Our studio draws free-form shapes in a tank of gel with light-curing resin, guided by a six-axis robot arm.
We need a peristaltic pump extrusion head for that arm, so that a line can be laid and also taken back.

1. Lay a 1.6 mm bead at 10 to 30 mm/s. Run backwards to suck a line out, and hold the line when stopped or without power. Line pressure reaches 1.5 bar.
2. Reach at least 85 mm into the gel with nothing thicker than 3 mm. The gel drags sideways at the tip with up to 0.5 N.
3. The resin hardens in violet light and gels on copper alloys.
4. Light on the tool must start the cure at the tip; a separate tank lamp finishes it. The light must go out with the emergency stop.
5. The pump's working parts and any leak must be visible while it runs.
6. Worn pump tube must be changed from the front, with the tool on the arm. The tip must return within 0.2 mm along its line.
7. The arm's adapter takes six bolts through 6 mm holes: two columns 20 mm apart, three rows 40 mm apart.
8. The cabinet gives 12 V at up to 1 A, behind the emergency stop, and speed pulses of 5 to 24 V, on 2.54 mm jumper leads. Run and direction come as 24 V signals on an M8 three-pole lead.
9. The resin hose ends in an M6 finger nut for a flat-bottom port.
10. Stay within 330 × 125 × 100 mm and 1 kg.
11. Survive a 100 N push from a hand on the front of its body. Nothing may pass 60 °C in a 25 °C room, running all day.
12. We need one a year, for at most 400 euros in material, bought parts and outside work. Our workshop works in sheet plastic; one technician builds the tool, and no mould or special tooling can be paid for.

**Design reasoning**

**What the bead asks of the pump**

A 1.6 mm bead has a section of 2.0 mm², so 10 to 30 mm/s needs 20 to 60 mm³/s, or 1.2 to 3.6 ml/min. I choose a tube of 2 mm bore and 4 mm outside. One turn sweeps about 3.14 mm² × 207 mm = 0.65 ml; less the room lost at four pinches, about 0.55 ml remains. The pump then draws at 2 to 7 rpm, and I allow 30 rpm for priming. A 3 mm bore would put out 2.25 times as much per turn, so the rotor would crawl and each pinch would disturb the bead more.

**The pump lies flat beside the needle's line**

The motor could point along the needle. The pump would then be a 94 mm disc broadside to the tank, almost the whole depth allowed, and the tube would have to bend out of its plane to reach the needle. I turn the motor square to a flat plate instead. Tube loop and needle lie in nearly one plane, and everything that wears opens toward the front.

**Shutting the tube**

Two rollers would leave a single pinch holding the line for part of each turn. I use four, 90 degrees apart, on a track of nearly 270 degrees. Two are always fully on the track, and a third except at the handover. The price is more torque.

The rollers are plain 608 bearings, 22 × 7 mm. They cost far less than turned rollers with bearings inside, which helps the budget. On a 44.8 mm circle their rims reach a radius of 33.4 mm. The track's bore is 70 mm, which leaves 1.6 mm for two tube walls of 1 mm each: 80%, or 86% once the load has taken up all play, so the bore shuts. An error of 0.1 mm in the gap changes the squeeze by 5 points. The track's bore is therefore milled, not left as the laser cuts it.

The housing is a stack of clear acrylic: a 6 mm cheek, the 8 mm track and a 6 mm cover. Cheek and track are cut from thicker sheet and faced, because sheet thickness varies and each roller has only 0.5 mm free on either side. Six turned aluminium sleeves, bonded into the plate, locate the cheek, the track and the guide block, and take screws from both sides.

**Turning the rotor without gears**

I estimate 0.15 N m to roll the tube shut, still to be tested. Pressure is a small part of it: 0.15 MPa × 550 mm³ / 2π = 0.013 N m. A 48 mm long NEMA 17 stepper with 0.55 N m of holding torque gives about 0.38 N m when microstepped at 1.2 A peak, and I count on 0.3 N m running. A gearbox isn't needed, and it would do harm: 1 degree of backlash is 1.5 mm³, or 0.8 mm of bead at every reversal.

Each roller presses with an estimated 25 N. Opposite rollers cancel, so the shaft mostly carries one roller's force, 17 mm from the motor's face. At the handover two neighbours can press alone, with up to 25 × √2 = 35 N. Motors of this size usually allow about 28 N at 20 mm. Unless the measured force is lower, the rotor needs a bearing of its own or a motor with stronger bearings.

Along the shaft such motors usually allow only about 10 N, and a hand can push with 100. A clear guard therefore covers the rotor and keeps fingers off the rollers: a 3 mm acrylic sheet on a 5 mm acrylic frame, held by the screws of the cover and the guide lid. Over the 58 mm opening a 100 N palm loads the sheet with about 13 MPa and bends it by about 0.5 mm. The rotor's screw heads stand 3.3 mm out of the cover, so 1.7 mm is free above them.

A turned aluminium hub fits the shaft. Its nose stops on the inner ring of the motor's front bearing and so centres the rollers in the track. The rotor is a clear acrylic cross, laser-cut, with its seats milled in one clamping. Stainless axles clamp the bearings by their inner rings.

**The tube crosses itself**

The feed comes from the arm's side and the needle points the other way. If the feed ran onto the near side of the track, the tube would have to turn back by about 135 degrees. Run onto the far side, it turns by about 45, but then the two legs cross. I put them on levels 4.5 mm apart, which clears a 4 mm tube. A milled acetal guide block carries both, with walls that run on from the track as tangents. Its lid is clear acrylic, because a white one would hide a leak at the crossing and at the union. There the tube's tie covers 6 mm of a pocket 9.4 mm wide, so a leak shows beside it.

The inlet union is turned from black acetal, because brass would gel the resin and white acetal would let light through to it. It sits in a printed nylon bracket that keys into the guide block and lifts out with the tube. The tube is black, to keep light off the resin.

**A needle that goes back to its place**

The needle is stainless tube, 2.4 mm outside, 1.7 mm inside and 150 mm long. Two milled halves clamp it: a base of acetal and a cap of clear acrylic, because a white cap would hide a leak where the tube meets the needle. A 6 mm ferrule bonded on the needle sits in a 6.1 mm pocket and sets the tip. The same halves squeeze a silicone collar at the nose and grip the tube where it is stretched over the needle.

From the clamp to the tip is 113 mm. A drag of 0.5 N gives 56 N mm on a section modulus of 1.02 mm³, or 55 MPa, and the tip leans by about 1 mm. A thicker needle would lean less but tear the gel more.

**A clear plate that carries everything**

The plate is 10 mm acrylic. A 100 N hand at the holder's nose acts 166 mm ahead of the first arm bolts: 16,600 N mm / (82 × 10² / 6) = 12 MPa, and about 24 MPa beside the holes. Acrylic breaks near 70. Aluminium of the same thickness would more than double the plate's weight and hide the pump's back.

The motor sits in a 3 mm pocket, milled to 7 mm from the front face. On the raw back, the sheet's varying thickness would shift the rollers in the track. Screws that bear on acrylic have washers and are drawn up to 150 N, or 8 MPa.

The motor loses 1.2² × 3.3 = 4.8 W. Bare, at about 11 K/W, it would reach 78 °C against acrylic. A stick-on heat sink brings the total to about 6 K/W.

**Lamps, boards and leads**

Three violet LEDs sit in the holder's nose and look along the needle. A 3.6 V pack behind the plate feeds them through a small switching board. That switch's control line needs the 12 V supply, so the emergency stop puts the lamps out.

The driver board stands on spacers behind the holder and guide block. Of both boards' parts, only the sockets are in the model yet. The pack's printed cradle also carries the M8 connector and ties down the supply leads. The lamp leads pass through a window in the plate. No lead crosses a moving joint.

**Building it and changing the tube**

Inserts, sleeves and motor go into the plate first, then cheek and guide block. The finished rotor slides onto the shaft, and its set screw is tightened between two rollers before the track closes that way in. The resin line is put together in the hand and laid in from the front. Holder cap, guide lid, cover and guard close it. Pack and boards follow from behind.

For a new tube, 15 front screws come out and the line lifts off. The holder's base then sits on its dowels alone, so it must be held in place.

**Check against the brief**

- Bead: mean flow met by calculation at 2 to 7 rpm; calibrate by weighing. Each roller leaving the tube takes back about 25 mm³, or 12 mm of bead, so an even line isn't shown: the driver must speed up there, by how much is to be worked out. Suck-back, holding and 1.5 bar: to be tested.
- Reach: met, 96 mm of bare 2.4 mm needle. Its 1 mm lean under full drag is a weak spot, and the studio must say whether its lines allow it; a knock above about 5 N bends it.
- Resin: copper is avoided, as it touches only acetal, the tube and stainless steel. Light can still reach it at the needle's mouth, so hardening there is to be tested.
- Light: the circuit is laid out to go dark with the emergency stop, to be tested. The lamps are weak, so the start of the cure is to be tested, and stronger ones fitted if it fails. The pack needs recharging after 10 to 20 hours (600 mAh at 60 to 30 mA); a longer day needs a larger one.
- Visibility: met for rotor, rollers and track, and through the clear guide lid and holder's cap for the tube's crossing and its joints with the union and the needle. Whether the cap grips needle and tube at 150 N a screw is to be tested.
- Tube change: met from the front. The tip returns within 0.15 mm along its line: 0.10 in the ferrule's pocket and 0.05 at the dowels. Errors in cutting these may add only 0.05, so measure them. Sideways, dowel play can move it about 0.2 mm either way, so check it after each change.
- Arm pattern and hose port: met, six 6 mm holes at 20 × 40 mm and a flat-bottom M6 port. Signals: the connectors fit; the circuit behind them is to be drawn and tested.
- Supply: about 7 W, or 0.6 A; to be measured.
- Size: met, 298 × 112 × 97 mm of 330 × 125 × 100. Mass: estimated at 0.9 to 0.95 kg, so near 1 kg that the boards' missing parts must be counted in; to be weighed.
- Hand load: met by calculation, on the holder with about 24 MPa of 70 at the worst place, and over the rotor with about 13 MPa in the guard, which keeps the push off the motor's bearings. A hard crash can still crack the acrylic.
- Temperature: 25 + 4.8 × 6 = 54 °C at the motor, estimated. The driver chip may run hotter: work out its heat, and add a heat sink if it passes 60 °C. Both are to be tested.
- Cost: not costed; a priced list with all outside work must come to 400 euros or less before release. Sheet parts, catalogue bearings as rollers, a standard motor without gears and the absence of moulds serve it.

design.py (build123d, millimetres) builds the pieces and their assembly, and ends with product, the parts list, where each made piece names the folder of its shop programs. Its other words: bodies: what moves as one, the first standing still; joins: how the copies of a body hold; joints: a tree, each at 0 in the pose drawn; couples: gears, screws, belts and cables; cables: drawn only; order: each copy with the way it comes from, and how far; show: about six seconds of the product at work; stands: false if it is held, hung or bolted down; mounted: what a wall, door or bench holds; tube: a soft hose that may be pinched shut; part_of: the larger machine; in_place: wound, tied or threaded where it sits; yearly: how many are made in a year; spec: the ratings, loads, sizes and flows of such a product; drives: what moves each axis; tools: tool points with their payload. Part 1 of 2:

FILE: design.py
"""Peristaltic pump extrusion end effector.

A stepper turns four ball bearings along a soft tube and so meters light-curing resin into a long needle.
Tool frame: the origin lies on the rotor axis in the plate's front face, X runs from the needle toward the
robot arm, Y up toward the white blocks, Z out of the front.
"""

from math import cos, radians, sin, sqrt, tan

from build123d import *


# Fasteners and fits
M3, M3_CLEAR, M3_CORE, M4, M4_CLEAR = 3, 3.4, 2.5, 4, 4.5
LEAD_IN = 0.3
SEAM = 0.3  # between neighbouring laser-cut pieces
FIT_PLAY = 0.03  # comes off each locating shaft
PAN_D, PAN_RIM, PAN_H, PAN_CROWN_R, THREAD_LEAD = 5.6, 1, 2.4, 3.5, 0.35  # ISO 7045 M3
RECESS_TOP, RECESS_FOOT, RECESS_DEPTH, RECESS_W = 3.4, 1, 1.8, 0.7
SEMS_D, SEMS_WASHER_T, SEMS_SPRING_T = 6, 0.5, 0.4  # ISO 7092 and DIN 137 A, captive under each head that bears on acrylic
KEY_AF, KEY_DEPTH = 1.5, 2  # ISO 4026 M3
INSERT_D, INSERT_L, INSERT_DEPTH = 4, 6, 7  # heat-set M3 inserts and their holes
STACK_SCREW, EAR_SCREW, COVER_SCREW, CRADLE_SCREW, SHORT_SCREW, BOARD_SCREW = 30, 20, 20, 16, 12, 6  # lengths
TAPPING_D, TAPPING_L, TAPPING_POINT, TAPPING_HEAD, TAPPING_PILOT, TAPPING_CLEAR = 2.2, 6.5, 1.8, (4.2, 1.8), 1.7, 2.5

# Layers, from the plate toward the front; cheek and track are faced to size
PLATE_T, CHEEK_T, TRACK_T, COVER_T = 10, 6, 8, 6
TRACK_Z = CHEEK_T
COVER_Z = TRACK_Z + TRACK_T
FRONT_Z = COVER_Z + COVER_T
GUARD_FRAME_T, GUARD_T = 5, 3  # the frame keeps the guard clear of the rotor's screw heads
GUARD_Z = FRONT_Z + GUARD_FRAME_T
GUARD_FRONT_Z = GUARD_Z + GUARD_T
ROLLER_Z = TRACK_Z + TRACK_T / 2

# Housing
HEX_CORNER, HEX_FLAT, HEX_HALF_SIDE, HEX_ROUND = 48, 42, 25, 7
TRACK_BORE, OPENING = 70, 58
TRACK_ENTRY_R = 1  # where the tube runs onto the track
SCREW_CIRCLE, SCREW_PAIR = 80, 44.5
SCREW_X = SCREW_PAIR / 2
SCREW_Y = sqrt((SCREW_CIRCLE / 2) ** 2 - SCREW_X**2)
HOUSING_SCREWS = [(-SCREW_CIRCLE / 2, 0), (-SCREW_X, -SCREW_Y), (SCREW_X, -SCREW_Y), (SCREW_CIRCLE / 2, 0)]
BLOCK_SCREWS = [(-SCREW_X, SCREW_Y), (SCREW_X, SCREW_Y)]
# Sleeves, bonded into the plate, centre the track on the motor, and take separate screws from the front and from behind
SLEEVE_D, SLEEVE_FLANGE_D, SLEEVE_FLANGE_T, SLEEVE_SEAT_D = 5, 7, 2, 7.2
SLEEVE_L, SLEEVE_FRONT_THREAD, SLEEVE_REAR_THREAD = PLATE_T + COVER_Z - 0.5, 10, 8

# Rotor
ROTOR_ANGLE = -2.5
ROLLER_CIRCLE = 44.8
ROLLER_ANGLES = [ROTOR_ANGLE + 90 * k for k in range(4)]
BEARING_BORE, BEARING_D, BEARING_W = 8, 22, 7  # 608
BALL_D, BALL_CIRCLE, BALLS = 4, 15, 7
INNER_FACE_D, OUTER_FACE_D, INNER_LAND_D, OUTER_LAND_D, SHIELD_RECESS = 10.5, 19.2, 12.1, 17.9, 0.8
CAGE_PLAY, CAGE_W, CAGE_PIP_D, CAGE_PIP_H = 0.2, 3.3, 1.4, 1
BEARING_Z = ROLLER_Z - BEARING_W / 2
CROSS_T, CROSS_TIP_R, CROSS_FLANK, CROSS_ROOT_R = COVER_T, 4.5, 20, 10
SHIM_T, SHIM_BORE = 0.5, 5.3
AXLE_FLANGE_T, AXLE_PILOT_D, AXLE_PILOT_SEAT = 1.5, 5, 3
AXLE_SLOT_W, AXLE_SLOT_DEPTH = 1, 0.8  # a screwdriver holds the axle while its screw is tightened
AXLE_SEAT_L = BEARING_W - 0.3  # short of the shim, so that the screw clamps the inner ring
AXLE_L = BEARING_W + SHIM_T + AXLE_PILOT_SEAT - 0.4
HUB_D, HUB_CIRCLE, SHAFT_CLEAR = 19, 13, 5.4
HUB_SEAT = 1.5  # the hub's rim pilots in the cross
HUB_T = TRACK_T + HUB_SEAT
HUB_NOSE_D = 7.5  # the nose stops on the inner ring of the motor's front bearing
SET_SCREW_ANGLE, SET_SCREW_L = 225, 6  # between two rollers

# Motor, NEMA 17
MOTOR_SIDE, MOTOR_SQUARE, MOTOR_CORNER, PILOT_D, PILOT_H = 42.3, 31, 4, 22, 2
SHAFT_D, SHAFT_L, SHAFT_FLAT, SHAFT_FLAT_L = 5, 24, 2, 15
FRONT_BELL, STATOR_L, REAR_BELL, MOTOR_THREAD = 9, 29, 10, 4.5
MOTOR_L = FRONT_BELL + STATOR_L + REAR_BELL
MOTOR_ROTOR_D, MOTOR_ROOM_D, MOTOR_BEARING_D, MOTOR_BEARING_W, MOTOR_RING_D = 22, 36, 16, 5, 8.5  # 625 bearings
MOTOR_BEARING_Z = [-MOTOR_BEARING_W, -MOTOR_L + 1]
POLES, POLE_W, COIL_W, COIL_R, COIL_END, STATOR_CORNER, AIR_GAP = 8, 5, 9, (12.5, 17), 2, 6, 0.15
MOTOR_GROMMET, MOTOR_LEAD_PITCH = (8, 1.5, 3), 1.5
MOTOR_WEB, MOTOR_POCKET, MOTOR_POCKET_R = 7, 43.3, 5  # the motor's seat is milled to a size from the plate's front face
SINK_SIDE, SINK_H, SINK_BASE, SINK_FINS, SINK_FIN_T = 40, 11, 2, 9, 1.2  # on the motor's back
MOTOR_SCREWS = [(i * MOTOR_SQUARE / 2, j * MOTOR_SQUARE / 2) for i in (-1, 1) for j in (-1, 1)]

# Resin line
NEEDLE_Y = 43.5
TUBE_D, TUBE_BORE = 4, 2
ROLLER_GAP = (TRACK_BORE - ROLLER_CIRCLE - BEARING_D) / 2  # 80% of two tube walls, 86% once the load has taken up all play
INLET_Z, NEEDLE_Z = 7.5, 12  # the tube's legs cross on two levels
RAMP_Y = (27, 39)  # between these heights each leg goes over to its level
TUBE_BEND_R, PINCH_REACH, PINCH_SPREAD, PINCH_SLIT = 12, 16, 0.6, 0.1
NEEDLE_D, NEEDLE_BORE, NEEDLE_TIP_X = 2.4, 1.7, -197
NEEDLE_L, TUBE_GRIP = 150, 12  # inside the holder
TUBE_END_X = NEEDLE_TIP_X + NEEDLE_L - TUBE_GRIP
FERRULE_D, FERRULE_BORE, FERRULE_L = 6, 2.45, 6  # bonded on the needle: it sets the tool point and stops the tube
FERRULE_X = TUBE_END_X - FERRULE_L
COLLAR_D, COLLAR_X = 5.5, -100.5
COLLAR_BORE, COLLAR_L = 2.3, 13

# Guide block
BLOCK_W, BLOCK_TOP, BLOCK_FOOT = 65, 53, 30
CHANNEL_W, CHANNEL_R, THROAT_R = 5, 2.2, 2
THROAT = TRACK_BORE / 2 + 0.2  # its walls stand back from the track's ends
INLET_FLOOR, OUTLET_FLOOR = (z - TUBE_D / 2 - 0.2 for z in (INLET_Z, NEEDLE_Z))
CHANNEL_STEP_X = -17  # the outlet's floor rises here
BAY_X, BAY_W, BAY_FLOOR = 14, 9.4, 3  # room for the union's nut, its barb and the tube's tie

# Inlet: bracket, union and tube lift out of the guide block as one, so the tube is fitted in the hand
BRACKET_L, BRACKET_W, BRACKET_ROUND = 20.5, 14.5, 1.5
BRACKET_WALL, WINDOW_L, WINDOW_W, SLIT_AT, SLIT_W = 5.5, 9.5, 7, 9, 0.6
DIP_X, DIP_DEPTH, DIP_SLOPE, LIP_R = (4, 14.5), 0.7, 1.5, 1
TEE_STEM_L, TEE_STEM_W, TEE_HEAD_L, TEE_HEAD_W, TEE_PLAY = 3, 7, 4, 13, 0.2  # the bracket's key in the block
UNION_D, UNION_AF, UNION_FLAT_L, UNION_PLAY = 9, 6.7, 8.5, 0.2
UNION_L = BRACKET_L - BRACKET_WALL
PORT_D, PORT_CORE, PORT_THREAD, PORT_DEPTH = 6, 5, 6, 7.5  # M6 flat-bottom port for the feed hose's finger nut
UNION_BORE, UNION_WIDE_BORE, UNION_WIDE_L, UNION_THREAD_L = 1.5, 2, 23, 6
UNION_NUT_AF, UNION_NUT_H = 7, 2  # ISO 4035 M4
BARB_D, BARB_NECK_D, BARB_TIP_D, BARB_L, BARB_CONE = 3.2, 2.6, 2.5, 7, 3  # for hose of 2 mm bore
UNION_X = BLOCK_W / 2 + BRACKET_WALL
UNION_NUT_X = BLOCK_W / 2 - TEE_STEM_L - TEE_HEAD_L
UNION_NECK_L = UNION_X - UNION_NUT_X + UNION_NUT_H + 1
TUBE_START_X, TUBE_STRETCH = UNION_X - UNION_NECK_L - 0.2, 0.4
TUBE_TIE_X, TUBE_TIE_BORE = UNION_X - UNION_NECK_L - (BARB_L - BARB_CONE) / 2, 4  # behind the barb's ridge

# Needle holder
NOSE_TOP_X, NOSE_FOOT_X, HOLDER_FOOT = -95, -90, 20.5
NOTCH_FOOT_X, NOTCH_TOP_X = -59, -53.5
HOLDER_REAR_X = -BLOCK_W / 2 - SEAM
COLUMN_X, COLUMN_PITCH, ROW_PITCH, NOSE_SETBACK = -89, 17.3, 10, 1.5
COLUMNS = [COLUMN_X + k * COLUMN_PITCH for k in range(4)]
ROWS = [NEEDLE_Y + ROW_PITCH / 2 - k * ROW_PITCH for k in range(3)]
HOLDER_SCREWS = [*((x, ROWS[0]) for x in COLUMNS), (COLUMN_X + NOSE_SETBACK, ROWS[1]), *((x, ROWS[1]) for x in COLUMNS[1:]), (COLUMNS[1], ROWS[2])]
NEEDLE_NIP = 0.03  # each half of the holder presses so far on the needle
# Grooves as (diameter, depth, from, to): they squeeze the collar, clamp the needle and clamp the tube on it
GROOVES = [(5, 2.5, NOSE_TOP_X - 3, COLLAR_X + COLLAR_L + 1), (2.5, NEEDLE_D / 2 - NEEDLE_NIP, COLLAR_X + COLLAR_L, FERRULE_X), (TUBE_D, TUBE_D / 2, TUBE_END_X, HOLDER_REAR_X + 3)]
FERRULE_POCKET, FERRULE_POCKET_DEPTH, POCKET_R = (FERRULE_L + 0.1, 9), 3.2, 1.4
FERRULE_POCKET_AT = (FERRULE_X + FERRULE_L / 2, NEEDLE_Y)
DOWELS = [(-80.5, 49), (-45.5, 35.5)]  # pressed into the base
DOWEL_D, DOWEL_L, DOWEL_Z, DOWEL_TIGHT, DOWEL_FREE, DOWEL_CAP_DEPTH = 3, 20, -4, 2.95, 3.05, 5

# Ultraviolet lamps in the holder's nose, on a board that is screwed into the base, parts toward the plate
LED_D, LED_L, LED_FLANGE_D, LED_FLANGE_T, LED_LEG_W = 3, 4.2, 3.8, 1, 0.5
LED_X, LED_Z, LED_PITCH, LED_LEG_L, LED_LEG_PITCH = -86, 2.2, 4, 1.7, 2.54
LED_BOSS_AT, LED_BOSS_D, LED_BOARD_HOLE = HOLDER_SCREWS[8], 6.2, 6.4
LED_ROWS = [LED_BOSS_AT[1] + k * LED_PITCH for k in (-1, 0, 1)]
LED_BOARD_Z, LED_BOARD_SCREW = 4.2, (-65.3, 31.2)
LED_BOARD_OUTLINE = [(LED_X + LED_FLANGE_T, 22.3), (-58.8, 22.3), (-55.2, 28.5), (-58.8, 34.7), (LED_X + LED_FLANGE_T, 34.7)]
LED_POCKET = [(LED_X - 0.5, 22), (-50, 22), (-50, 29.5), (-55.4, 29.5), (-58.6, 35), (LED_X - 0.5, 35)]
LED_LAND_X, LED_RELIEF = (-79, -62.5), 1.5  # the board rests between these; beyond them its solder joints are clear
LED_WINDOW_W, LED_WINDOW_H = 11.6, 4.3

# Jumper leads, 2.54 mm system
JUMPER_W, JUMPER_L, JUMPER_LATCH, PIN_W, PIN_GRIP, JUMPER_PIN_L = 2.54, 14, (3, 1.4, 0.6), 0.64, 0.6, 6
HEADER_PITCH, HEADER_ANGLE = 4.2, -5
HEADER_AT, HEADER_STAGGER, HEADER_REACH = (-59.3, 26), 2, 4  # the slanted notch staggers the pins; reach: from the solder joint to the jumper
HEADER_PINS = [Pos(*HEADER_AT, LED_BOARD_Z) * Rot(0, 0, HEADER_ANGLE) * Pos(side * HEADER_STAGGER / 2, side * HEADER_PITCH / 2) for side in (-1, 1)]
SUPPLY_JUMPERS = [(68, 18, -15), (68.5, 11, -15), (85, 1, 6)]  # 12 V, 0 V, speed: front end and angle

# Mounting plate
PLATE_REAR_X, PLATE_W, MOUNT_AT = 100.5, 100, (80.5, 17.5)
MOUNT_D, MOUNT_PITCH = 6, (20, 40)
MOUNT_HOLES = [(MOUNT_AT[0] + i * MOUNT_PITCH[0] / 2, MOUNT_AT[1] - i * j * MOUNT_PITCH[1]) for i in (-1, 1) for j in (-1, 0, 1)]
PLATE_TOP, PLATE_FOOT = MOUNT_AT[1] + PLATE_W / 2, MOUNT_AT[1] - PLATE_W / 2
SHOULDER_X, SHOULDER_ANGLE = 60.5, 30
STRUT_FOOT = (-50, -18.5)
PLATE_INSIDE_R = 3  # no crack starts at an inside corner
SPARE_D, SPARE_HOLES = 4, [(-65.5, 10.5), (-55, 0)]
WIRE_WAY_X, WIRE_WAY_Y, WINDOW_TOP, WINDOW_R = -24, 20, 28.5, 1.5  # the window runs on under the housing

# Lamp battery, three AAA cells of 10.5 x 44 side by side in their sleeve, and its cradle
PACK_AT, PACK_W, PACK_L, PACK_T = (46, 28), 32, 46, 11
PACK_CREASE_W, PACK_CREASE_DEPTH = 2.5, 0.4
PACK_SCREW = (53.5, 56)
CRADLE_WALL, CRADLE_LIP, CRADLE_PLAY, CRADLE_EAR_R = 2, 2, 0.4, 4.5
CRADLE_EARS = [HOUSING_SCREWS[3], PACK_SCREW]
PAD_SIZE, PAD_FITTED, PAD_PITCH = (20, 8, 3), 2, 30  # foam, squeezed by a third
CRADLE_FLOOR = -PLATE_T - PACK_T - PAD_FITTED
CRADLE_BACK = CRADLE_FLOOR - CRADLE_WALL
TIE_AT, TIE_ANGLE, TIE_W, TIE_T, TIE_SPAN, TIE_HEAD, TIE_PLAY = (41, 25), -40, 2.5, 1, 3.8, (4.5, 4, 3.3), 0.35
TIE = Pos(*TIE_AT, CRADLE_BACK) * Rot(0, 0, TIE_ANGLE)
SUPPLY_Z = CRADLE_BACK - 1.5

# M8 panel connector for the arm's run and direction outputs, in a lug on the cradle's back
M8, M8_CLEAR, M8_AF, M8_FLANGE_T, M8_BARREL_L, M8_NUT_H = 8, 8.4, 10, 3, 7, 2
M8_MOUTH_D, M8_PIN_D, M8_PIN_CIRCLE = 5.6, 1, 3.4
LUG_X, LUG_Y, LUG_T, LUG_W = 50, 42, 3, 15
LUG_Z = CRADLE_BACK - LUG_W / 2

# Boards behind the plate
BOARD_T, BOARD_HOLE, BOARD_ROUND = 1.6, 3.2, 1
SPACER_AF, SPACER_L, SPACER_THREAD = 5.5, 8, 6
BOARD_Z = -PLATE_T - SPACER_L
DRIVER_OUTLINE = [(-90, 23.5), (-63, 23.5), (-58, 31), (-29, 31), (-27, 29), (27, 29), (27, 53), (-90, 53)]
DRIVER_INSERT = (-80, 28.5)
DRIVER_HOLES = [DRIVER_INSERT, *BLOCK_SCREWS]
LAMP_OUTLINE = [(11, -40), (23, -40), (23, -44), (33.5, -44), (33.5, -32.5), (26.5, -32.5), (26.5, -23.5), (11, -23.5)]
LAMP_HOLES = [HOUSING_SCREWS[2]]
# JST XH side-entry socket for the pack
PACK_SOCKET_AT, XH_PITCH, XH_BODY, XH_TAIL, XH_PLUG, XH_ENTRY = (30, -35), 2.5, (7.4, 11.5, 6.1), 2.3, (5.7, 7.8, 4.1), 5
# JST PH top-entry sockets as (ways, x, y, angle)
PH_PITCH, PH_DEPTH, PH_HEIGHT, PH_MATED, PH_OFFSET, PH_WALL, PH_FLOOR, PLUG_GRIP = 2, 4.5, 6, 8, 0.55, 0.55, 1.5, 0.04
WAYS = {2: "Two-way", 3: "Three-way", 4: "Four-way", 5: "Five-way"}
SOCKETS = {
    "supply": (3, 22, 46, 90),
    "motor": (4, -8.5, 32.5, 0),
    "arm": (5, -35, 49, 0),  # its plug carries 24 V, and fits no other socket
    "lamp out": (2, 12, 32.5, 0),
    "lamps": (2, 22, -26.2, 180),
    "lamp in": (2, 14.5, -27.5, 90),
}
WIRE_D = 1.2

AXIS_HEIGHT = -min(y for _, y in LAMP_OUTLINE)
TOOL = Pos(0, 0, AXIS_HEIGHT) * Rot(90, 0, 0)
ON_BASE = (Align.CENTER, Align.CENTER, Align.MIN)
UNDER_TOP = (Align.CENTER, Align.CENTER, Align.MAX)


def polar(r, angle):
    return Vector(r * cos(radians(angle)), r * sin(radians(angle)))


def hex_x(y):
    """Half the housing's width at height y."""
    return HEX_CORNER - abs(y) * (HEX_CORNER - HEX_HALF_SIDE) / HEX_FLAT


def on_face(points, z):
    return Locations(*((x, y, z) for x, y in points))


def from_behind(points, z):
    return Locations(*(Plane((x, y, z), z_dir=(0, 0, -1)) for x, y in points))


def near(shapes, points):
    return [min(shapes, key=lambda s: (s.center() - Vector(p)).length) for p in points]


# ---------------------------------------------------------------- outlines


def hexagon_outline():
    with BuildSketch() as outline:
        half = [(HEX_HALF_SIDE, -HEX_FLAT), (HEX_CORNER, 0), (HEX_HALF_SIDE, HEX_FLAT)]
        Polygon(*half, *((-x, -y) for x, y in half), align=None)
        fillet(outline.vertices(), HEX_ROUND)
    return outline.sketch


def block_sector():
    """The quarter of the housing that the guide block takes, up to the top edge."""
    with BuildSketch() as outline:
        half = [(BLOCK_FOOT, BLOCK_FOOT), (BLOCK_W / 2, BLOCK_FOOT), (BLOCK_W / 2, BLOCK_TOP)]
        Polygon((0, 0), *half, *((-x, y) for x, y in reversed(half)), align=None)
    return outline.sketch


def block_outline():
    sector = block_sector()
    with BuildSketch() as outline:
        add(sector)
        Circle(OPENING / 2, mode=Mode.SUBTRACT)
    return outline.sketch


def ring_outline(bore):
    """A housing layer: the hexagon, open where the guide block sits."""
    hexagon, gap = hexagon_outline(), offset(block_sector(), SEAM, kind=Kind.INTERSECTION, mode=Mode.PRIVATE)
    with BuildSketch() as outline:
        add(hexagon)
        add(gap, mode=Mode.SUBTRACT)
        Circle(bore / 2, mode=Mode.SUBTRACT)
    return outline.sketch


def track_outline(bore=TRACK_BORE):
    ring = ring_outline(bore)
    with BuildSketch() as outline:
        add(ring)
        fillet(near(outline.vertices(), [polar(bore / 2, 45), polar(bore / 2, 135)]), TRACK_ENTRY_R)
    return outline.sketch


def holder_outline():
    with BuildSketch() as outline:
        Polygon((NOSE_TOP_X, BLOCK_TOP), (NOSE_FOOT_X, HOLDER_FOOT), (NOTCH_FOOT_X, HOLDER_FOOT), (NOTCH_TOP_X, BLOCK_FOOT),
                (HOLDER_REAR_X, BLOCK_FOOT), (HOLDER_REAR_X, BLOCK_TOP), align=None)
    return outline.sketch


def plate_outline():
    hexagon = hexagon_outline()
    shoulder_foot = SHOULDER_X - (PLATE_TOP - BLOCK_TOP) / tan(radians(SHOULDER_ANGLE))
    strut_root = (HEX_CORNER + NOTCH_FOOT_X + HOLDER_FOOT) / (1 + (HEX_CORNER - HEX_HALF_SIDE) / HEX_FLAT)
    with BuildSketch() as window:
        Polygon((NOTCH_FOOT_X, HOLDER_FOOT), (-hex_x(strut_root), strut_root), (-hex_x(WIRE_WAY_Y), WIRE_WAY_Y), (WIRE_WAY_X, WIRE_WAY_Y),
                (WIRE_WAY_X, WINDOW_TOP), (NOTCH_TOP_X - 1, WINDOW_TOP), align=None)
        fillet(window.vertices(), WINDOW_R)
    with BuildSketch() as outline:
        Polygon((NOSE_TOP_X, BLOCK_TOP), (NOSE_FOOT_X, HOLDER_FOOT), STRUT_FOOT, (0, STRUT_FOOT[1]), (0, PLATE_FOOT), (PLATE_REAR_X, PLATE_FOOT),
                (PLATE_REAR_X, PLATE_TOP), (SHOULDER_X, PLATE_TOP), (shoulder_foot, BLOCK_TOP), align=None)
        add(hexagon)
        inside = [(shoulder_foot, BLOCK_TOP), (-hex_x(STRUT_FOOT[1]), STRUT_FOOT[1]), (hex_x(PLATE_FOOT), PLATE_FOOT)]
        fillet(near(outline.vertices(), inside), PLATE_INSIDE_R)
        add(window.sketch, mode=Mode.SUBTRACT)
    return outline.sketch


def cross_outline():
    tip = Vector(ROLLER_CIRCLE / 2, 0)
    shoulder = tip + polar(CROSS_TIP_R, 90 - CROSS_FLANK)
    slope = tan(radians(CROSS_FLANK))
    root = (shoulder.Y + shoulder.X * slope) / (1 + slope)
    with BuildSketch() as arm:
        with BuildLine():
            Polyline(shoulder, (root, root), (0, 0), (root, -root), (shoulder.X, -shoulder.Y))
            ThreePointArc((shoulder.X, -shoulder.Y), tip + Vector(CROSS_TIP_R, 0), shoulder)
        make_face()
    with BuildSketch() as outline:
        with PolarLocations(0, 4):
            add(arm.sketch)
        fillet(near(outline.vertices(), [polar(root * sqrt(2), 45 + 90 * k) for k in range(4)]), CROSS_ROOT_R)
    return outline.sketch


def block_pocket():
    """The inlet channel and the throat, whose walls run on from the track as tangents: the rollers meet and leave the tube gently."""
    end, top, low = BAY_X + CHANNEL_W, NEEDLE_Y + CHANNEL_W / 2, NEEDLE_Y - CHANNEL_W / 2
    apex = THROAT * sqrt(2)
    with BuildSketch() as pocket:
        half = [(apex - y, y) for y in (apex / 2 - 2, top)]
        Polygon((0, 0), *half, *((-x, y) for x, y in reversed(half)), align=None)
        with Locations(((CHANNEL_STEP_X + end) / 2, NEEDLE_Y)):
            RectangleRounded(end - CHANNEL_STEP_X, CHANNEL_W, CHANNEL_R)
        fillet(near(pocket.vertices(), [(side * (apex - low), low) for side in (-1, 1)]), THROAT_R)
    return pocket.sketch


def tee_outline(play=0):
    """The bracket's key; X = 0 is the guide block's end face."""
    with BuildSketch() as outline:
        Rectangle(TEE_STEM_L + TEE_HEAD_L / 2, TEE_STEM_W + 2 * play, align=(Align.MAX, Align.CENTER))
        with Locations((-TEE_STEM_L - TEE_HEAD_L / 2, 0)):
            SlotOverall(TEE_HEAD_W + 2 * play, TEE_HEAD_L + 2 * play, rotation=90)
    return outline.sketch


def block_bay():
    """The slot for the bracket's key, and the bay in front of it."""
    slot, end = tee_outline(TEE_PLAY), UNION_NUT_X + TEE_HEAD_L - 1
    with BuildSketch() as bay:
        with Locations((BLOCK_W / 2, NEEDLE_Y)):
            add(slot)
        with Locations(((BAY_X + end) / 2, NEEDLE_Y)):
            RectangleRounded(end - BAY_X, BAY_W, CHANNEL_R)
    return bay.sketch


def led_pocket():
    with BuildSketch() as pocket:
        Polygon(*LED_POCKET, align=None)
        fillet(pocket.vertices(), POCKET_R)
    return pocket.sketch


def led_reliefs():
    pocket = led_pocket()
    with BuildSketch() as reliefs:
        add(pocket)
        with Locations((sum(LED_LAND_X) / 2, LED_BOSS_AT[1])):
            Rectangle(LED_LAND_X[1] - LED_LAND_X[0], BLOCK_TOP, mode=Mode.SUBTRACT)
        fillet(reliefs.vertices().filter_by(lambda v: round(v.X, 1) in LED_LAND_X), POCKET_R)
    return reliefs.sketch


def ferrule_pocket():
    with BuildSketch() as pocket:
        with Locations(FERRULE_POCKET_AT):
            RectangleRounded(*FERRULE_POCKET, POCKET_R)
    return pocket.sketch


def motor_pocket():
    with BuildSketch() as pocket:
        RectangleRounded(MOTOR_POCKET, MOTOR_POCKET, MOTOR_POCKET_R)
    return pocket.sketch


# ---------------------------------------------------------------- plate and housing


def make_mounting_plate():
    """100 N on the holder bend it with 10 MPa at the first row of bolts, about 20 beside their holes; acrylic breaks at 70."""
    outline, pocket = plate_outline(), motor_pocket()
    with BuildPart() as plate:
        extrude(outline, -PLATE_T, dir=(0, 0, 1))
        extrude(Pos(0, 0, -PLATE_T) * pocket, PLATE_T - MOTOR_WEB, dir=(0, 0, 1), mode=Mode.SUBTRACT)
        with from_behind([(0, 0)], -MOTOR_WEB):
            CounterSinkHole(PILOT_D / 2, PILOT_D / 2 + LEAD_IN, counter_sink_angle=90)
        with on_face(MOUNT_HOLES, 0):
            Hole(MOUNT_D / 2)
        with on_face(MOTOR_SCREWS + [PACK_SCREW], 0):
            Hole(M3_CLEAR / 2)
        with from_behind(HOLDER_SCREWS, -PLATE_T):
            CounterBoreHole(M3_CLEAR / 2, INSERT_D / 2, INSERT_DEPTH)
        with from_behind([DRIVER_INSERT], -PLATE_T):
            Hole(INSERT_D / 2, INSERT_DEPTH)
        with from_behind(HOUSING_SCREWS + BLOCK_SCREWS, -PLATE_T):
            CounterBoreHole(SLEEVE_D / 2, SLEEVE_SEAT_D / 2, SLEEVE_FLANGE_T)
        with from_behind(HOUSING_SCREWS + BLOCK_SCREWS, SLEEVE_FLANGE_T - PLATE_T):
            CounterSinkHole(SLEEVE_D / 2, SLEEVE_D / 2 + LEAD_IN, counter_sink_angle=90)
        with on_face(DOWELS, 0):
            CounterSinkHole(DOWEL_FREE / 2, DOWEL_FREE / 2 + LEAD_IN, counter_sink_angle=90)
        with on_face(SPARE_HOLES, 0):
            Hole(SPARE_D / 2)
    return plate.part


def sleeved_layer(outline, thickness):
    """A housing layer, front face at its thickness; the sleeves enter from behind."""
    with BuildPart() as layer:
        extrude(outline, thickness, dir=(0, 0, 1))
        with Locations(Rot(0, 180, 0)), on_face(HOUSING_SCREWS, 0):
            CounterSinkHole(SLEEVE_D / 2, SLEEVE_D / 2 + LEAD_IN, counter_sink_angle=90)
    return layer.part


def make_rear_cheek():
    """Keeps the tube from slipping off the back of the rollers."""
    return sleeved_layer(ring_outline(OPENING), CHEEK_T)


def make_track():
    return sleeved_layer(track_outline(), TRACK_T)


def make_cover():
    outline = ring_outline(OPENING)
    with BuildPart() as cover:
        extrude(outline, COVER_T, dir=(0, 0, 1))
        with on_face(HOUSING_SCREWS, COVER_T):
            Hole(M3_CLEAR / 2)
    return cover.part


def guard_layer(outline, thickness):
    """Lies on cover and guide lid, under the screws of both."""
    with BuildPart() as layer:
        extrude(outline, thickness, dir=(0, 0, 1))
        with on_face(HOUSING_SCREWS + BLOCK_SCREWS, thickness):
            Hole(M3_CLEAR / 2)
    return layer.part


def make_guard_frame():
    hexagon = hexagon_outline()
    with BuildSketch() as outline:
        add(hexagon)
        Circle(OPENING / 2, mode=Mode.SUBTRACT)
    return guard_layer(outline.sketch, GUARD_FRAME_T)


def make_guard():
    """Takes a hand's push, which the motor's bearings can't, and keeps fingers off the rollers."""
    return guard_layer(hexagon_outline(), GUARD_T)


def make_sleeve():
    """The flange takes the pull of the cover's screw; epoxy keeps the sleeve in the plate when that screw is out."""
    with BuildPart() as sleeve:
        Cylinder(SLEEVE_FLANGE_D / 2, SLEEVE_FLANGE_T, align=ON_BASE)
        Cylinder((SLEEVE_D - FIT_PLAY) / 2, SLEEVE_L, align=ON_BASE)
        rims = sleeve.edges().filter_by(GeomType.CIRCLE).sort_by(Axis.Z)
        chamfer([rims[0], rims[-1]], LEAD_IN)
        Hole(M3_CORE / 2)
        with on_face([(0, 0)], SLEEVE_L):
            Hole(M3 / 2, SLEEVE_FRONT_THREAD)
        with from_behind([(0, 0)], 0):
            Hole(M3 / 2, SLEEVE_REAR_THREAD)
    return sleeve.part


# ---------------------------------------------------------------- rotor


def make_rotor_cross():
    outline = cross_outline()
    with BuildPart() as cross:
        extrude(outline, CROSS_T, dir=(0, 0, 1))
        with Locations(Rot(180, 0, 0)):
            CounterBoreHole(SHAFT_CLEAR / 2, HUB_D / 2, HUB_SEAT)
            chamfer(cross.edges(Select.LAST).filter_by(GeomType.CIRCLE).group_by(Axis.Z)[0], LEAD_IN)
            with PolarLocations(HUB_CIRCLE / 2, 4):
                Hole(M3_CLEAR / 2)
            with PolarLocations(ROLLER_CIRCLE / 2, 4):
                CounterBoreHole(M3_CLEAR / 2, AXLE_PILOT_D / 2, AXLE_PILOT_SEAT)
                CounterSinkHole(M3_CLEAR / 2, AXLE_PILOT_D / 2 + LEAD_IN, counter_sink_angle=90)
    return cross.part


def make_hub():
    """Its bore alone guides the rotor onto the shaft, and its nose stops the rollers in the middle of the track."""
    with BuildPart() as hub:
        Cylinder((HUB_D - FIT_PLAY) / 2, HUB_T, align=ON_BASE)
        Cylinder(HUB_NOSE_D / 2, MOTOR_WEB + TRACK_Z, align=UNDER_TOP)
        root = hub.edges().filter_by(GeomType.CIRCLE).group_by(Axis.Z)[1].sort_by(SortBy.RADIUS)[0]
        Hole(SHAFT_D / 2)
        chamfer([rim for rim in hub.edges().filter_by(GeomType.CIRCLE) if rim.center() != root.center()], LEAD_IN)
        with PolarLocations(HUB_CIRCLE / 2, 4, start_angle=45):
            Hole(M3 / 2)
        with Locations(Plane((HUB_D / 2, 0, TRACK_T / 2), z_dir=(1, 0, 0))):
            Hole(M3 / 2, HUB_D / 2)
    return hub.part


def make_roller_axle():
    """The flange's face, z = 0, bears on the inner ring only; the load stands still on that ring, so it slides on."""
    with BuildPart() as axle:
        Cylinder(INNER_FACE_D / 2, AXLE_FLANGE_T, align=UNDER_TOP)
        Cylinder((BEARING_BORE - FIT_PLAY) / 2, AXLE_SEAT_L, align=ON_BASE)
        Cylinder((AXLE_PILOT_D - FIT_PLAY) / 2, AXLE_L, align=ON_BASE)
        rims = axle.edges().filter_by(GeomType.CIRCLE).group_by(Axis.Z)
        chamfer([rims[0][0], rims[2].sort_by(SortBy.RADIUS)[-1], rims[3][0]], LEAD_IN)
        Hole(M3 / 2)
        with Locations((0, 0, -AXLE_FLANGE_T)):
            Box(2 * INNER_FACE_D, AXLE_SLOT_W, AXLE_SLOT_DEPTH, align=ON_BASE, mode=Mode.SUBTRACT)
    return axle.part


def make_roller_shim():
    with BuildPart() as shim:
        Cylinder(INNER_FACE_D / 2, SHIM_T, align=ON_BASE)
        Hole(SHIM_BORE / 2)
    return shim.part


# ---------------------------------------------------------------- guide block, inlet and needle holder


def make_guide_block():
    outline, pocket, bay = block_outline(), block_pocket(), block_bay()
    with BuildPart() as block:
        extrude(outline, COVER_Z, dir=(0, 0, 1))
        extrude(Pos(0, 0, INLET_FLOOR) * pocket, COVER_Z, dir=(0, 0, 1), mode=Mode.SUBTRACT)
        extrude(Pos(0, 0, BAY_FLOOR) * bay, COVER_Z, dir=(0, 0, 1), mode=Mode.SUBTRACT)
        with Locations((0, NEEDLE_Y, OUTLET_FLOOR)):
            Box(BLOCK_W, CHANNEL_W, COVER_Z, align=(Align.MAX, Align.CENTER, Align.MIN), mode=Mode.SUBTRACT)
        with Locations(Rot(0, 180, 0)), on_face(BLOCK_SCREWS, 0):
            CounterSinkHole(SLEEVE_D / 2, SLEEVE_D / 2 + LEAD_IN, counter_sink_angle=90)
    return block.part


def make_guide_lid():
    outline = block_outline()
    with BuildPart() as lid:
        extrude(outline, COVER_T, dir=(0, 0, 1))
        with on_face(BLOCK_SCREWS, COVER_T):
            Hole(M3_CLEAR / 2)
    return lid.part


def make_inlet_bracket():
    """Carries the union, whose flats lie between the window's walls. X = 0 butts against the guide block; the lid holds its key down."""
    tee, top, low = tee_outline(), BRACKET_W / 2, BRACKET_W / 2 - DIP_DEPTH
    with BuildPart() as bracket:
        with BuildSketch() as outline:
            Rectangle(BRACKET_L, BRACKET_W, align=(Align.MIN, Align.CENTER))
            fillet(outline.vertices().group_by(Axis.X)[-1], BRACKET_ROUND)
        extrude(amount=2 * INLET_Z)
        fillet(bracket.edges().group_by(Axis.Z)[-1].filter_by(lambda e: e.center().X > 1), BRACKET_ROUND - 0.5)
        with BuildSketch() as cuts:
            with Locations((BRACKET_WALL, 0)):
                Rectangle(WINDOW_L, WINDOW_W, align=(Align.MIN, Align.CENTER))
            with Locations((SLIT_AT, 0)):
                Rectangle(SLIT_W, top, align=(Align.CENTER, Align.MIN))
            Polygon((DIP_X[0], top), (DIP_X[0] + DIP_SLOPE, low), (DIP_X[1] - DIP_SLOPE, low), (DIP_X[1], top), (SLIT_AT, BRACKET_W), align=None)
            fillet(near(cuts.vertices(), [(SLIT_AT + side * SLIT_W / 2, low) for side in (-1, 1)]), LIP_R)
        extrude(amount=2 * INLET_Z, mode=Mode.SUBTRACT)
        extrude(Pos(0, 0, BAY_FLOOR + 2 * TEE_PLAY) * tee, COVER_Z - BAY_FLOOR - 2 * TEE_PLAY, dir=(0, 0, 1))
        chamfer(bracket.faces().filter_by(Axis.Z).sort_by(Axis.Z)[1].edges().filter_by(lambda e: e.center().X < -0.1), LEAD_IN)
        with Locations(Plane((BRACKET_L, 0, INLET_Z), z_dir=(1, 0, 0))):
            CounterBoreHole(M4_CLEAR / 2, UNION_D / 2 + UNION_PLAY, UNION_L - UNION_FLAT_L + 2 * UNION_PLAY)
            CounterSinkHole(UNION_D / 2 + UNION_PLAY, UNION_D / 2 + UNION_PLAY + LEAD_IN, 1, counter_sink_angle=90)
    return bracket.part


def make_inlet_union():
    """Acetal, as copper alloys gel the resin. Its shoulder is z = 0; a nut on the M4 neck draws it into the bracket."""
    root, tip = -UNION_NECK_L, -UNION_NECK_L - BARB_L
    with BuildPart() as union:
        with BuildSketch(Plane.XZ):
            Polygon((0, tip), (BARB_TIP_D / 2, tip), (BARB_D / 2, tip + BARB_CONE), (BARB_NECK_D / 2, tip + BARB_CONE), (BARB_NECK_D / 2, root),
                    (M4 / 2 - 0.5, root), (M4 / 2, root + 0.5), (M4 / 2, 0), (UNION_D / 2 - LEAD_IN, 0), (UNION_D / 2, LEAD_IN),
                    (UNION_D / 2, UNION_L - LEAD_IN), (UNION_D / 2 - LEAD_IN, UNION_L), (0, UNION_L), align=None)
        revolve(axis=Axis.Z)
        with GridLocations(0, UNION_AF + UNION_D, 1, 2):
            Box(UNION_D, UNION_D, UNION_FLAT_L, align=ON_BASE, mode=Mode.SUBTRACT)
        Hole(UNION_BORE / 2)
        with Locations((0, 0, UNION_L)):
            Hole(UNION_WIDE_BORE / 2, UNION_WIDE_L)
            CounterBoreHole(PORT_CORE / 2, PORT_D / 2, PORT_THREAD, PORT_DEPTH)
    return union.part


def needle_grooves(side):
    """The room for collar, needle, ferrule and tube in the base (-1) or the cap (1)."""
    pocket = ferrule_pocket()
    with BuildPart() as room:
        for d, depth, start, end in GROOVES:
            z = NEEDLE_Z + side * (depth - d / 2)
            with BuildSketch(Plane.XY.offset(z)):
                with Locations(((start + end) / 2, NEEDLE_Y)):
                    SlotCenterToCenter(end - start, d)
                    Rectangle(2 * (end - start), d, align=(Align.CENTER, Align.MAX), mode=Mode.SUBTRACT)
            revolve(axis=Axis((0, NEEDLE_Y, z), (1, 0, 0)))
        extrude(Pos(0, 0, NEEDLE_Z) * pocket, FERRULE_POCKET_DEPTH, both=True)
    return room.part


def make_holder_base():
    outline, grooves, pocket, reliefs = holder_outline(), needle_grooves(-1), led_pocket(), led_reliefs()
    floor = LED_BOARD_Z + BOARD_T
    with BuildPart() as base:
        extrude(outline, NEEDLE_Z, dir=(0, 0, 1))
        add(grooves, mode=Mode.SUBTRACT)
        # The plate closes the LED board's pocket; the boss locates the board and carries the lowest screw's load.
        with BuildSketch():
            add(pocket)
            with Locations(LED_BOSS_AT):
                Circle(LED_BOSS_D / 2, mode=Mode.SUBTRACT)
        extrude(amount=floor, mode=Mode.SUBTRACT)
        extrude(reliefs, floor + LED_RELIEF, dir=(0, 0, 1), mode=Mode.SUBTRACT)
        with Locations((NOSE_TOP_X, LED_ROWS[1])):
            Box(LED_X + LED_FLANGE_T - NOSE_TOP_X, LED_WINDOW_W, LED_WINDOW_H, align=(Align.MIN, Align.CENTER, Align.MIN), mode=Mode.SUBTRACT)
        with on_face(HOLDER_SCREWS, NEEDLE_Z):
            Hole(M3_CLEAR / 2)
        with on_face([LED_BOARD_SCREW], NEEDLE_Z):
            Hole(TAPPING_PILOT / 2)
        with on_face(DOWELS, NEEDLE_Z):
            CounterSinkHole(DOWEL_TIGHT / 2, DOWEL_TIGHT / 2 + LEAD_IN, counter_sink_angle=90)
    return base.part


def make_holder_cap():
    outline, grooves = holder_outline(), needle_grooves(1)
    with BuildPart() as cap:
        extrude(Pos(0, 0, NEEDLE_Z) * outline, FRONT_Z - NEEDLE_Z, dir=(0, 0, 1))
        add(grooves, mode=Mode.SUBTRACT)
        with on_face(HOLDER_SCREWS, FRONT_Z):
            Hole(M3_CLEAR / 2)
        with from_behind(DOWELS, NEEDLE_Z):
            CounterSinkHole(DOWEL_FREE / 2, DOWEL_FREE / 2 + LEAD_IN, DOWEL_CAP_DEPTH, counter_sink_angle=90)
    return cap.part


def plain_tube(d, bore, length):
    with BuildPart() as tube:
        Cylinder(d / 2, length, align=ON_BASE)
        Hole(bore / 2)
    return tube.part


def make_needle():
    return plain_tube(NEEDLE_D, NEEDLE_BORE, NEEDLE_L)


def make_ferrule():
    with BuildPart() as ferrule:
        Cylinder(FERRULE_D / 2, FERRULE_L, align=ON_BASE)
        Hole(FERRULE_BORE / 2)
        chamfer(ferrule.edges().filter_by(GeomType.CIRCLE), LEAD_IN)
    return ferrule.part


def make_collar():
    """Drawn at its free size: the holder squeezes its wall by a fifth over 6 mm, and it grips the needle."""
    return plain_tube(COLLAR_D, COLLAR_BORE, COLLAR_L)


# ---------------------------------------------------------------- pump tube


def ease(t):
    t = min(max(t, 0), 1)
    return t * t * (3 - 2 * t)


def tube_line():
    """The tube's middle before it is pinched: in from the barb, taut round three rollers, across itself and out to the needle."""
    wrap = (BEARING_D + TUBE_D) / 2
    wraps = [[polar(ROLLER_CIRCLE / 2, a) + polar(wrap, a + k) for k in (-45, 0, 45)] for a in (ROLLER_ANGLES[2], ROLLER_ANGLES[3], ROLLER_ANGLES[0])]

    def level_with_needle(point, angle):
        return point + polar((NEEDLE_Y - point.Y) / sin(radians(angle)), angle)

    inlet = FilletPolyline((TUBE_START_X, NEEDLE_Y), level_with_needle(wraps[0][0], ROTOR_ANGLE + 45), wraps[0][0], radius=TUBE_BEND_R)
    outlet = FilletPolyline(wraps[2][2], level_with_needle(wraps[2][2], ROTOR_ANGLE + 135), (TUBE_END_X, NEEDLE_Y), radius=TUBE_BEND_R)
    loop = [ThreePointArc(*wraps[0]), Line(wraps[0][2], wraps[1][0]), ThreePointArc(*wraps[1]), Line(wraps[1][2], wraps[2][0]), ThreePointArc(*wraps[2])]
    return Wire([edge for part in (inlet, *loop, outlet) for edge in part.edges()], sequenced=True), [arc[1] for arc in wraps]


def tube_sections(step=2.5):
    """A plane, the squeeze and the bore at even steps from inlet to outlet; the barb widens the first few."""
    line, pinches = tube_line()
    count = round(line.length / step)
    points = [line @ (k / count) for k in range(count + 1)]
    middles, squeezes = [], []
    for k, point in enumerate(points):
        pinch = min(pinches, key=lambda p: (p - point).length)
        squeeze = (TUBE_D - ROLLER_GAP) * (1 - ease((pinch - point).length / PINCH_REACH))
        along = (points[min(k + 1, count)] - points[max(k - 1, 0)]).normalized()
        level = ease((point.Y - RAMP_Y[0]) / (RAMP_Y[1] - RAMP_Y[0]))
        z = ROLLER_Z + level * ((INLET_Z if k < count / 2 else NEEDLE_Z) - ROLLER_Z)
        middles.append(point + Vector(-along.Y, along.X) * squeeze / 2 + Vector(0, 0, z))
        squeezes.append(squeeze)
    for k, (middle, squeeze) in enumerate(zip(middles, squeezes)):
        along = (middles[min(k + 1, count)] - middles[max(k - 1, 0)]).normalized()
        bore = TUBE_BORE + TUBE_STRETCH * (1 - ease((k * step - BARB_L) / BARB_CONE))
        yield Plane(middle, x_dir=Vector(0, 0, 1) - along * along.Z, z_dir=along), squeeze, bore


def make_pump_tube():
    sections = list(tube_sections())
    with BuildPart() as tube:
        for mode in (Mode.ADD, Mode.SUBTRACT):
            for plane, squeeze, bore in sections:
                d = sqrt(TUBE_D**2 - TUBE_BORE**2 + bore**2) if mode == Mode.ADD else bore
                with BuildSketch(plane):
                    Ellipse((d + PINCH_SPREAD * squeeze) / 2, max(d - squeeze, PINCH_SLIT) / 2)
            loft(mode=mode)
    return tube.part


# ---------------------------------------------------------------- cradle and boards


def supply_jumper_place(x, y, angle):
    return Pos(x, y, SUPPLY_Z) * Rot(0, 0, angle)


def make_pack_cradle():
    """Bridges the pack between two posts; a cable tie through its slots grips the supply leads, and its lug takes the arm's connector."""
    (x, y), half = PACK_AT, PACK_L / 2 + CRADLE_PLAY
    with BuildPart() as cradle:
        with Locations((x, y, CRADLE_BACK)):
            Box(PACK_W - 1, 2 * half - 1, CRADLE_WALL + PAD_FITTED + CRADLE_LIP, align=ON_BASE)
        with BuildSketch(Plane.XY.offset(CRADLE_BACK)):
            for (ear_x, ear_y), side in zip(CRADLE_EARS, (-1, 1)):
                with Locations((ear_x, ear_y)):
                    Circle(CRADLE_EAR_R)
                with Locations((ear_x, (ear_y + y + side * (half - 1)) / 2)):
                    Rectangle(2 * CRADLE_EAR_R, abs(ear_y - y) - half + 1)
        extrude(amount=-PLATE_T - CRADLE_BACK)
        with on_face(CRADLE_EARS[:1], -PLATE_T):
            Hole(M3_CLEAR / 2)
        with on_face(CRADLE_EARS[1:], -PLATE_T):
            Hole(INSERT_D / 2, INSERT_DEPTH)
        with BuildSketch(Plane.YZ.offset(LUG_X)):
            with Locations((LUG_Y, LUG_Z)):
                Circle(LUG_W / 2)
                Rectangle(LUG_W, LUG_W / 2, align=(Align.CENTER, Align.MIN))
                Circle(M8_CLEAR / 2, mode=Mode.SUBTRACT)
        extrude(amount=-LUG_T)
        with BuildSketch(Plane((x, y, -PLATE_T - PACK_T / 2), x_dir=(1, 0, 0), z_dir=(0, 1, 0))):
            SlotOverall(PACK_W + 2 * CRADLE_PLAY, PACK_T + 2 * CRADLE_PLAY)
            Rectangle(PAD_SIZE[0] + 2 * CRADLE_PLAY, PACK_T + 2 * PAD_FITTED)
            with Locations((0, -PACK_T / 2)):
                Rectangle(PACK_W + 2 * CRADLE_PLAY, PACK_T)
        extrude(amount=half, both=True, mode=Mode.SUBTRACT)
        with Locations(TIE), GridLocations(0, TIE_SPAN + TIE_T, 1, 2):
            Box(TIE_W + 2 * TIE_PLAY, TIE_T + 2 * TIE_PLAY, CRADLE_WALL, align=ON_BASE, mode=Mode.SUBTRACT)
    return cradle.part


def bare_board(corners, holes):
    """Lies parts up; it is fitted turned over about X, so its Y is the tool's -Y. holes: place and diameter."""
    with BuildPart() as board:
        with BuildSketch() as outline:
            Polygon(*((x, -y) for x, y in reversed(corners)), align=None)
            fillet(outline.vertices(), BOARD_ROUND)
            for (x, y), d in holes:
                with Locations((x, -y)):
                    Circle(d / 2, mode=Mode.SUBTRACT)
        extrude(amount=BOARD_T, dir=(0, 0, 1))
    return board.part


def make_driver_board():
    return bare_board(DRIVER_OUTLINE, [(p, BOARD_HOLE) for p in DRIVER_HOLES])


def make_lamp_board():
    return bare_board(LAMP_OUTLINE, [(p, BOARD_HOLE) for p in LAMP_HOLES])


def make_led_board():
    return bare_board(LED_BOARD_OUTLINE, [(LED_BOSS_AT, LED_BOARD_HOLE), (LED_BOARD_SCREW, TAPPING_CLEAR)])


# ---------------------------------------------------------------- bought parts


def make_pan_screw(length):
    with BuildPart() as screw:
        with BuildSketch(Plane.XZ):
            with BuildLine():
                Polyline((0, PAN_H), (0, -length), (M3 / 2 - THREAD_LEAD, -length), (M3 / 2, THREAD_LEAD - length), (M3 / 2, 0), (PAN_D / 2, 0), (PAN_D / 2, PAN_RIM))
                RadiusArc((PAN_D / 2, PAN_RIM), (0, PAN_H), -PAN_CROWN_R)
            make_face()
        revolve(axis=Axis.Z)
        for plane in (Plane.XZ, Plane.YZ):
            with BuildSketch(plane):
                half = [(RECESS_FOOT / 2, PAN_H - RECESS_DEPTH), (RECESS_TOP / 2, PAN_H + 0.1)]
                Polygon(*half, *((-x, z) for x, z in reversed(half)), align=None)
            extrude(amount=RECESS_W / 2, both=True, mode=Mode.SUBTRACT)
    return screw.part


def make_sems_screw(length):
    """Its washer's face is z = 0. Screw and captive washers are one solid, with the spring washer pressed flat"""
    screw = make_pan_screw(length)
    with BuildPart() as sems:
        with Locations((0, 0, SEMS_WASHER_T + SEMS_SPRING_T)):
            add(screw)
            Cylinder(SEMS_D / 2 - 0.1, SEMS_SPRING_T, align=UNDER_TOP)
        Cylinder(SEMS_D / 2, SEMS_WASHER_T, align=ON_BASE)
    return sems.part


def make_tapping_screw():
    head_d, head_h = TAPPING_HEAD
    with BuildPart() as screw:
        with BuildSketch(Plane.XZ) as section:
            Polygon((0, -TAPPING_L), (0.2, -TAPPING_L), (TAPPING_D / 2, TAPPING_POINT - TAPPING_L), (TAPPING_D / 2, 0), (head_d / 2, 0), (head_d / 2, head_h), (0, head_h), align=None)
            fillet(near(section.vertices(), [(head_d / 2, head_h)]), head_h / 2)
        revolve(axis=Axis.Z)
    return screw.part


def make_set_screw():
    with BuildPart() as screw:
        Cylinder(M3 / 2, SET_SCREW_L, align=UNDER_TOP)
        chamfer(screw.edges().sort_by(Axis.Z)[0], THREAD_LEAD)
        with BuildSketch():
            RegularPolygon(KEY_AF / 2, 6, major_radius=False)
        extrude(amount=-KEY_DEPTH, mode=Mode.SUBTRACT)
    return screw.part


def make_nut(across, d, height):
    face_r, corner_r = across / 2 - 0.05, across * 0.6
    with BuildPart() as nut:
        with BuildSketch():
            RegularPolygon(across / 2, 6, major_radius=False)
        extrude(amount=height)
        with BuildSketch(Plane.XZ):
            Polygon((d / 2, 0), (face_r, 0), (corner_r, THREAD_LEAD), (corner_r, height - THREAD_LEAD), (face_r, height), (d / 2, height), align=None)
        revolve(axis=Axis.Z, mode=Mode.INTERSECT)
    return nut.part


def make_spacer():
    """Its shoulder is z = 0, with the stud below."""
    hexagon = make_nut(SPACER_AF, M3, SPACER_L)
    with BuildPart() as spacer:
        add(hexagon)
        with Locations((0, 0, -SPACER_THREAD)):
            Cylinder(M3 / 2, SPACER_L, align=ON_BASE)
    return spacer.part


def make_insert():
    with BuildPart() as insert:
        Cylinder(INSERT_D / 2, INSERT_L, align=UNDER_TOP)
        Hole(M3 / 2)
    return insert.part


def make_dowel():
    """ISO 2338."""
    with BuildPart() as dowel:
        Cylinder(DOWEL_D / 2, DOWEL_L, align=ON_BASE)
        chamfer(dowel.edges().filter_by(GeomType.CIRCLE), LEAD_IN)
    return dowel.part

def bearing_ring(face_d, land_d, seat_d):
    """A ring of the 608 about its middle plane, with its raceway and the recesses for shields that aren't fitted."""
    with BuildPart() as ring:
        with BuildSketch(Plane.XZ) as section:
            for d, width in ((face_d, BEARING_W), (land_d, BEARING_W - 2 * SHIELD_RECESS)):
                with Locations(((d + seat_d) / 4, 0)):
                    Rectangle(abs(d - seat_d) / 2, width)
            chamfer(section.vertices().filter_by(lambda v: abs(v.X - seat_d / 2) < 0.01 and abs(v.Y) > BEARING_W / 2 - 0.01), LEAD_IN)
            with Locations((BALL_CIRCLE / 2, 0)):
                Circle(BALL_D / 2 + 0.01, mode=Mode.SUBTRACT)
        revolve(axis=Axis.Z)
    return ring.part


def make_roller_inner_ring():
    return bearing_ring(INNER_FACE_D, INNER_LAND_D, BEARING_BORE)


def make_roller_outer_ring():
    return bearing_ring(OUTER_FACE_D, OUTER_LAND_D, BEARING_D)


def make_roller_ball():
    with BuildPart() as ball:
        Sphere(BALL_D / 2)
    return ball.part


def make_roller_cage():
    with BuildPart() as cage:
        with BuildSketch(Plane.XY.offset(SHIELD_RECESS - BEARING_W / 2)):
            Circle((OUTER_LAND_D - CAGE_PLAY) / 2)
            Circle((INNER_LAND_D + CAGE_PLAY) / 2, mode=Mode.SUBTRACT)
        extrude(amount=CAGE_W)
        with Locations((0, 0, SHIELD_RECESS - BEARING_W / 2 + CAGE_W)), PolarLocations(BALL_CIRCLE / 2, BALLS, start_angle=180 / BALLS):
            Cylinder(CAGE_PIP_D / 2, CAGE_PIP_H, align=ON_BASE)
        with PolarLocations(BALL_CIRCLE / 2, BALLS):
            Sphere(BALL_D / 2 + 0.02, mode=Mode.SUBTRACT)
    return cage.part


def motor_section(corner):
    with BuildSketch() as section:
        Rectangle(MOTOR_SIDE, MOTOR_SIDE)
        chamfer(section.vertices(), corner)
    return section.sketch


def make_motor_front_bell():
    """All motor parts but the bearing rings share one origin, the middle of the mounting face."""
    section = motor_section(MOTOR_CORNER)
    with BuildPart() as bell:
        extrude(section, -FRONT_BELL)
        Cylinder((PILOT_D - FIT_PLAY) / 2, PILOT_H, align=ON_BASE)
        Hole(MOTOR_RING_D / 2 + 0.5)
        Cylinder(MOTOR_BEARING_D / 2, FRONT_BELL, align=UNDER_TOP, mode=Mode.SUBTRACT)
        with Locations((0, 0, -MOTOR_BEARING_W)):
            Cylinder(MOTOR_ROOM_D / 2, FRONT_BELL, align=UNDER_TOP, mode=Mode.SUBTRACT)
        with on_face(MOTOR_SCREWS, 0):
            Cylinder(M3 / 2, MOTOR_THREAD + 1, align=UNDER_TOP, mode=Mode.SUBTRACT)
    return bell.part


def make_motor_stator():
    section = motor_section(STATOR_CORNER)
    with BuildPart() as stator:
        with BuildSketch(Plane.XY.offset(-FRONT_BELL)):
            add(section)
            Circle(MOTOR_ROOM_D / 2, mode=Mode.SUBTRACT)
            with PolarLocations(0, POLES):
                Rectangle(MOTOR_ROOM_D / 2 + 1, POLE_W, align=(Align.MIN, Align.CENTER))
            Circle(MOTOR_ROTOR_D / 2 + AIR_GAP, mode=Mode.SUBTRACT)
        extrude(amount=-STATOR_L)
    return stator.part


def make_motor_winding():
    """A coil on each pole, and the ring of links behind them."""
    inner, outer = COIL_R
    with BuildPart() as winding:
        with BuildSketch(Plane((inner, 0, -FRONT_BELL - STATOR_L / 2), x_dir=(0, 1, 0), z_dir=(1, 0, 0))):
            RectangleRounded(COIL_W, STATOR_L + 2 * COIL_END, COIL_END)
            Rectangle(POLE_W, STATOR_L, mode=Mode.SUBTRACT)
        coil = extrude(amount=outer - inner, mode=Mode.PRIVATE)
        with PolarLocations(0, POLES):
            add(coil)
        with BuildSketch(Plane.XY.offset(-FRONT_BELL - STATOR_L - COIL_END / 2)):
            Circle(outer - 1)
            Circle(inner + 1, mode=Mode.SUBTRACT)
        extrude(amount=-COIL_END)
    return winding.part


def make_motor_rear_bell():
    section = motor_section(MOTOR_CORNER)
    with BuildPart() as bell:
        extrude(Pos(0, 0, -MOTOR_L) * section, REAR_BELL)
        Hole(MOTOR_RING_D / 2 + 0.5)
        for d, z in ((MOTOR_BEARING_D, MOTOR_BEARING_Z[1]), (MOTOR_ROOM_D, MOTOR_BEARING_Z[1] + MOTOR_BEARING_W)):
            with Locations((0, 0, z)):
                Cylinder(d / 2, REAR_BELL, align=ON_BASE, mode=Mode.SUBTRACT)
        with Locations((0, MOTOR_SIDE / 2, REAR_BELL / 2 - MOTOR_L)):
            Box(*MOTOR_GROMMET, align=(Align.CENTER, Align.MIN, Align.CENTER))
    return bell.part


def make_motor_rotor():
    with BuildPart() as rotor:
        with Locations((0, 0, MOTOR_BEARING_Z[1])):
            Cylinder((SHAFT_D - FIT_PLAY) / 2, SHAFT_L - MOTOR_BEARING_Z[1], align=ON_BASE)
        chamfer(rotor.edges().sort_by(Axis.Z)[-1], LEAD_IN)
        with Locations((0, 0, -FRONT_BELL)):
            Cylinder(MOTOR_ROTOR_D / 2, STATOR_L, align=UNDER_TOP)
        with Locations((0, 0, SHAFT_L)):
            CounterSinkHole(0.6, 1.1, 2, counter_sink_angle=60)
            with Locations((SHAFT_FLAT, 0)):
                Box(SHAFT_D, SHAFT_D, SHAFT_FLAT_L, align=(Align.MIN, Align.CENTER, Align.MAX), mode=Mode.SUBTRACT)
    return rotor.part


def make_motor_inner_ring():
    return plain_tube(MOTOR_RING_D - 0.1, SHAFT_D - FIT_PLAY, MOTOR_BEARING_W)


def make_motor_outer_ring():
    return plain_tube(MOTOR_BEARING_D, MOTOR_RING_D, MOTOR_BEARING_W)


def make_heat_sink():
    with BuildPart() as sink:
        Box(SINK_SIDE, SINK_SIDE, SINK_BASE, align=ON_BASE)
        with GridLocations(0, (SINK_SIDE - SINK_FIN_T) / (SINK_FINS - 1), 1, SINK_FINS):
            Box(SINK_SIDE, SINK_FIN_T, SINK_H, align=ON_BASE)
    return sink.part


def make_pack():
    """The sleeve sinks in a little between the cells."""
    with BuildPart() as pack:
        with BuildSketch(Plane.XZ):
            SlotOverall(PACK_W, PACK_T)
        extrude(amount=PACK_L / 2, both=True)
        fillet(pack.faces().filter_by(Axis.Y).edges(), 1)
        with BuildSketch(Plane.XZ):
            with GridLocations((PACK_W - PACK_T) / 2, PACK_T, 2, 2):
                Ellipse(PACK_CREASE_W / 2, PACK_CREASE_DEPTH)
        extrude(amount=PACK_L / 2, both=True, mode=Mode.SUBTRACT)
    return pack.part


def make_pack_pad():
    with BuildPart() as pad:
        Box(*PAD_SIZE, align=ON_BASE)
    return pad.part
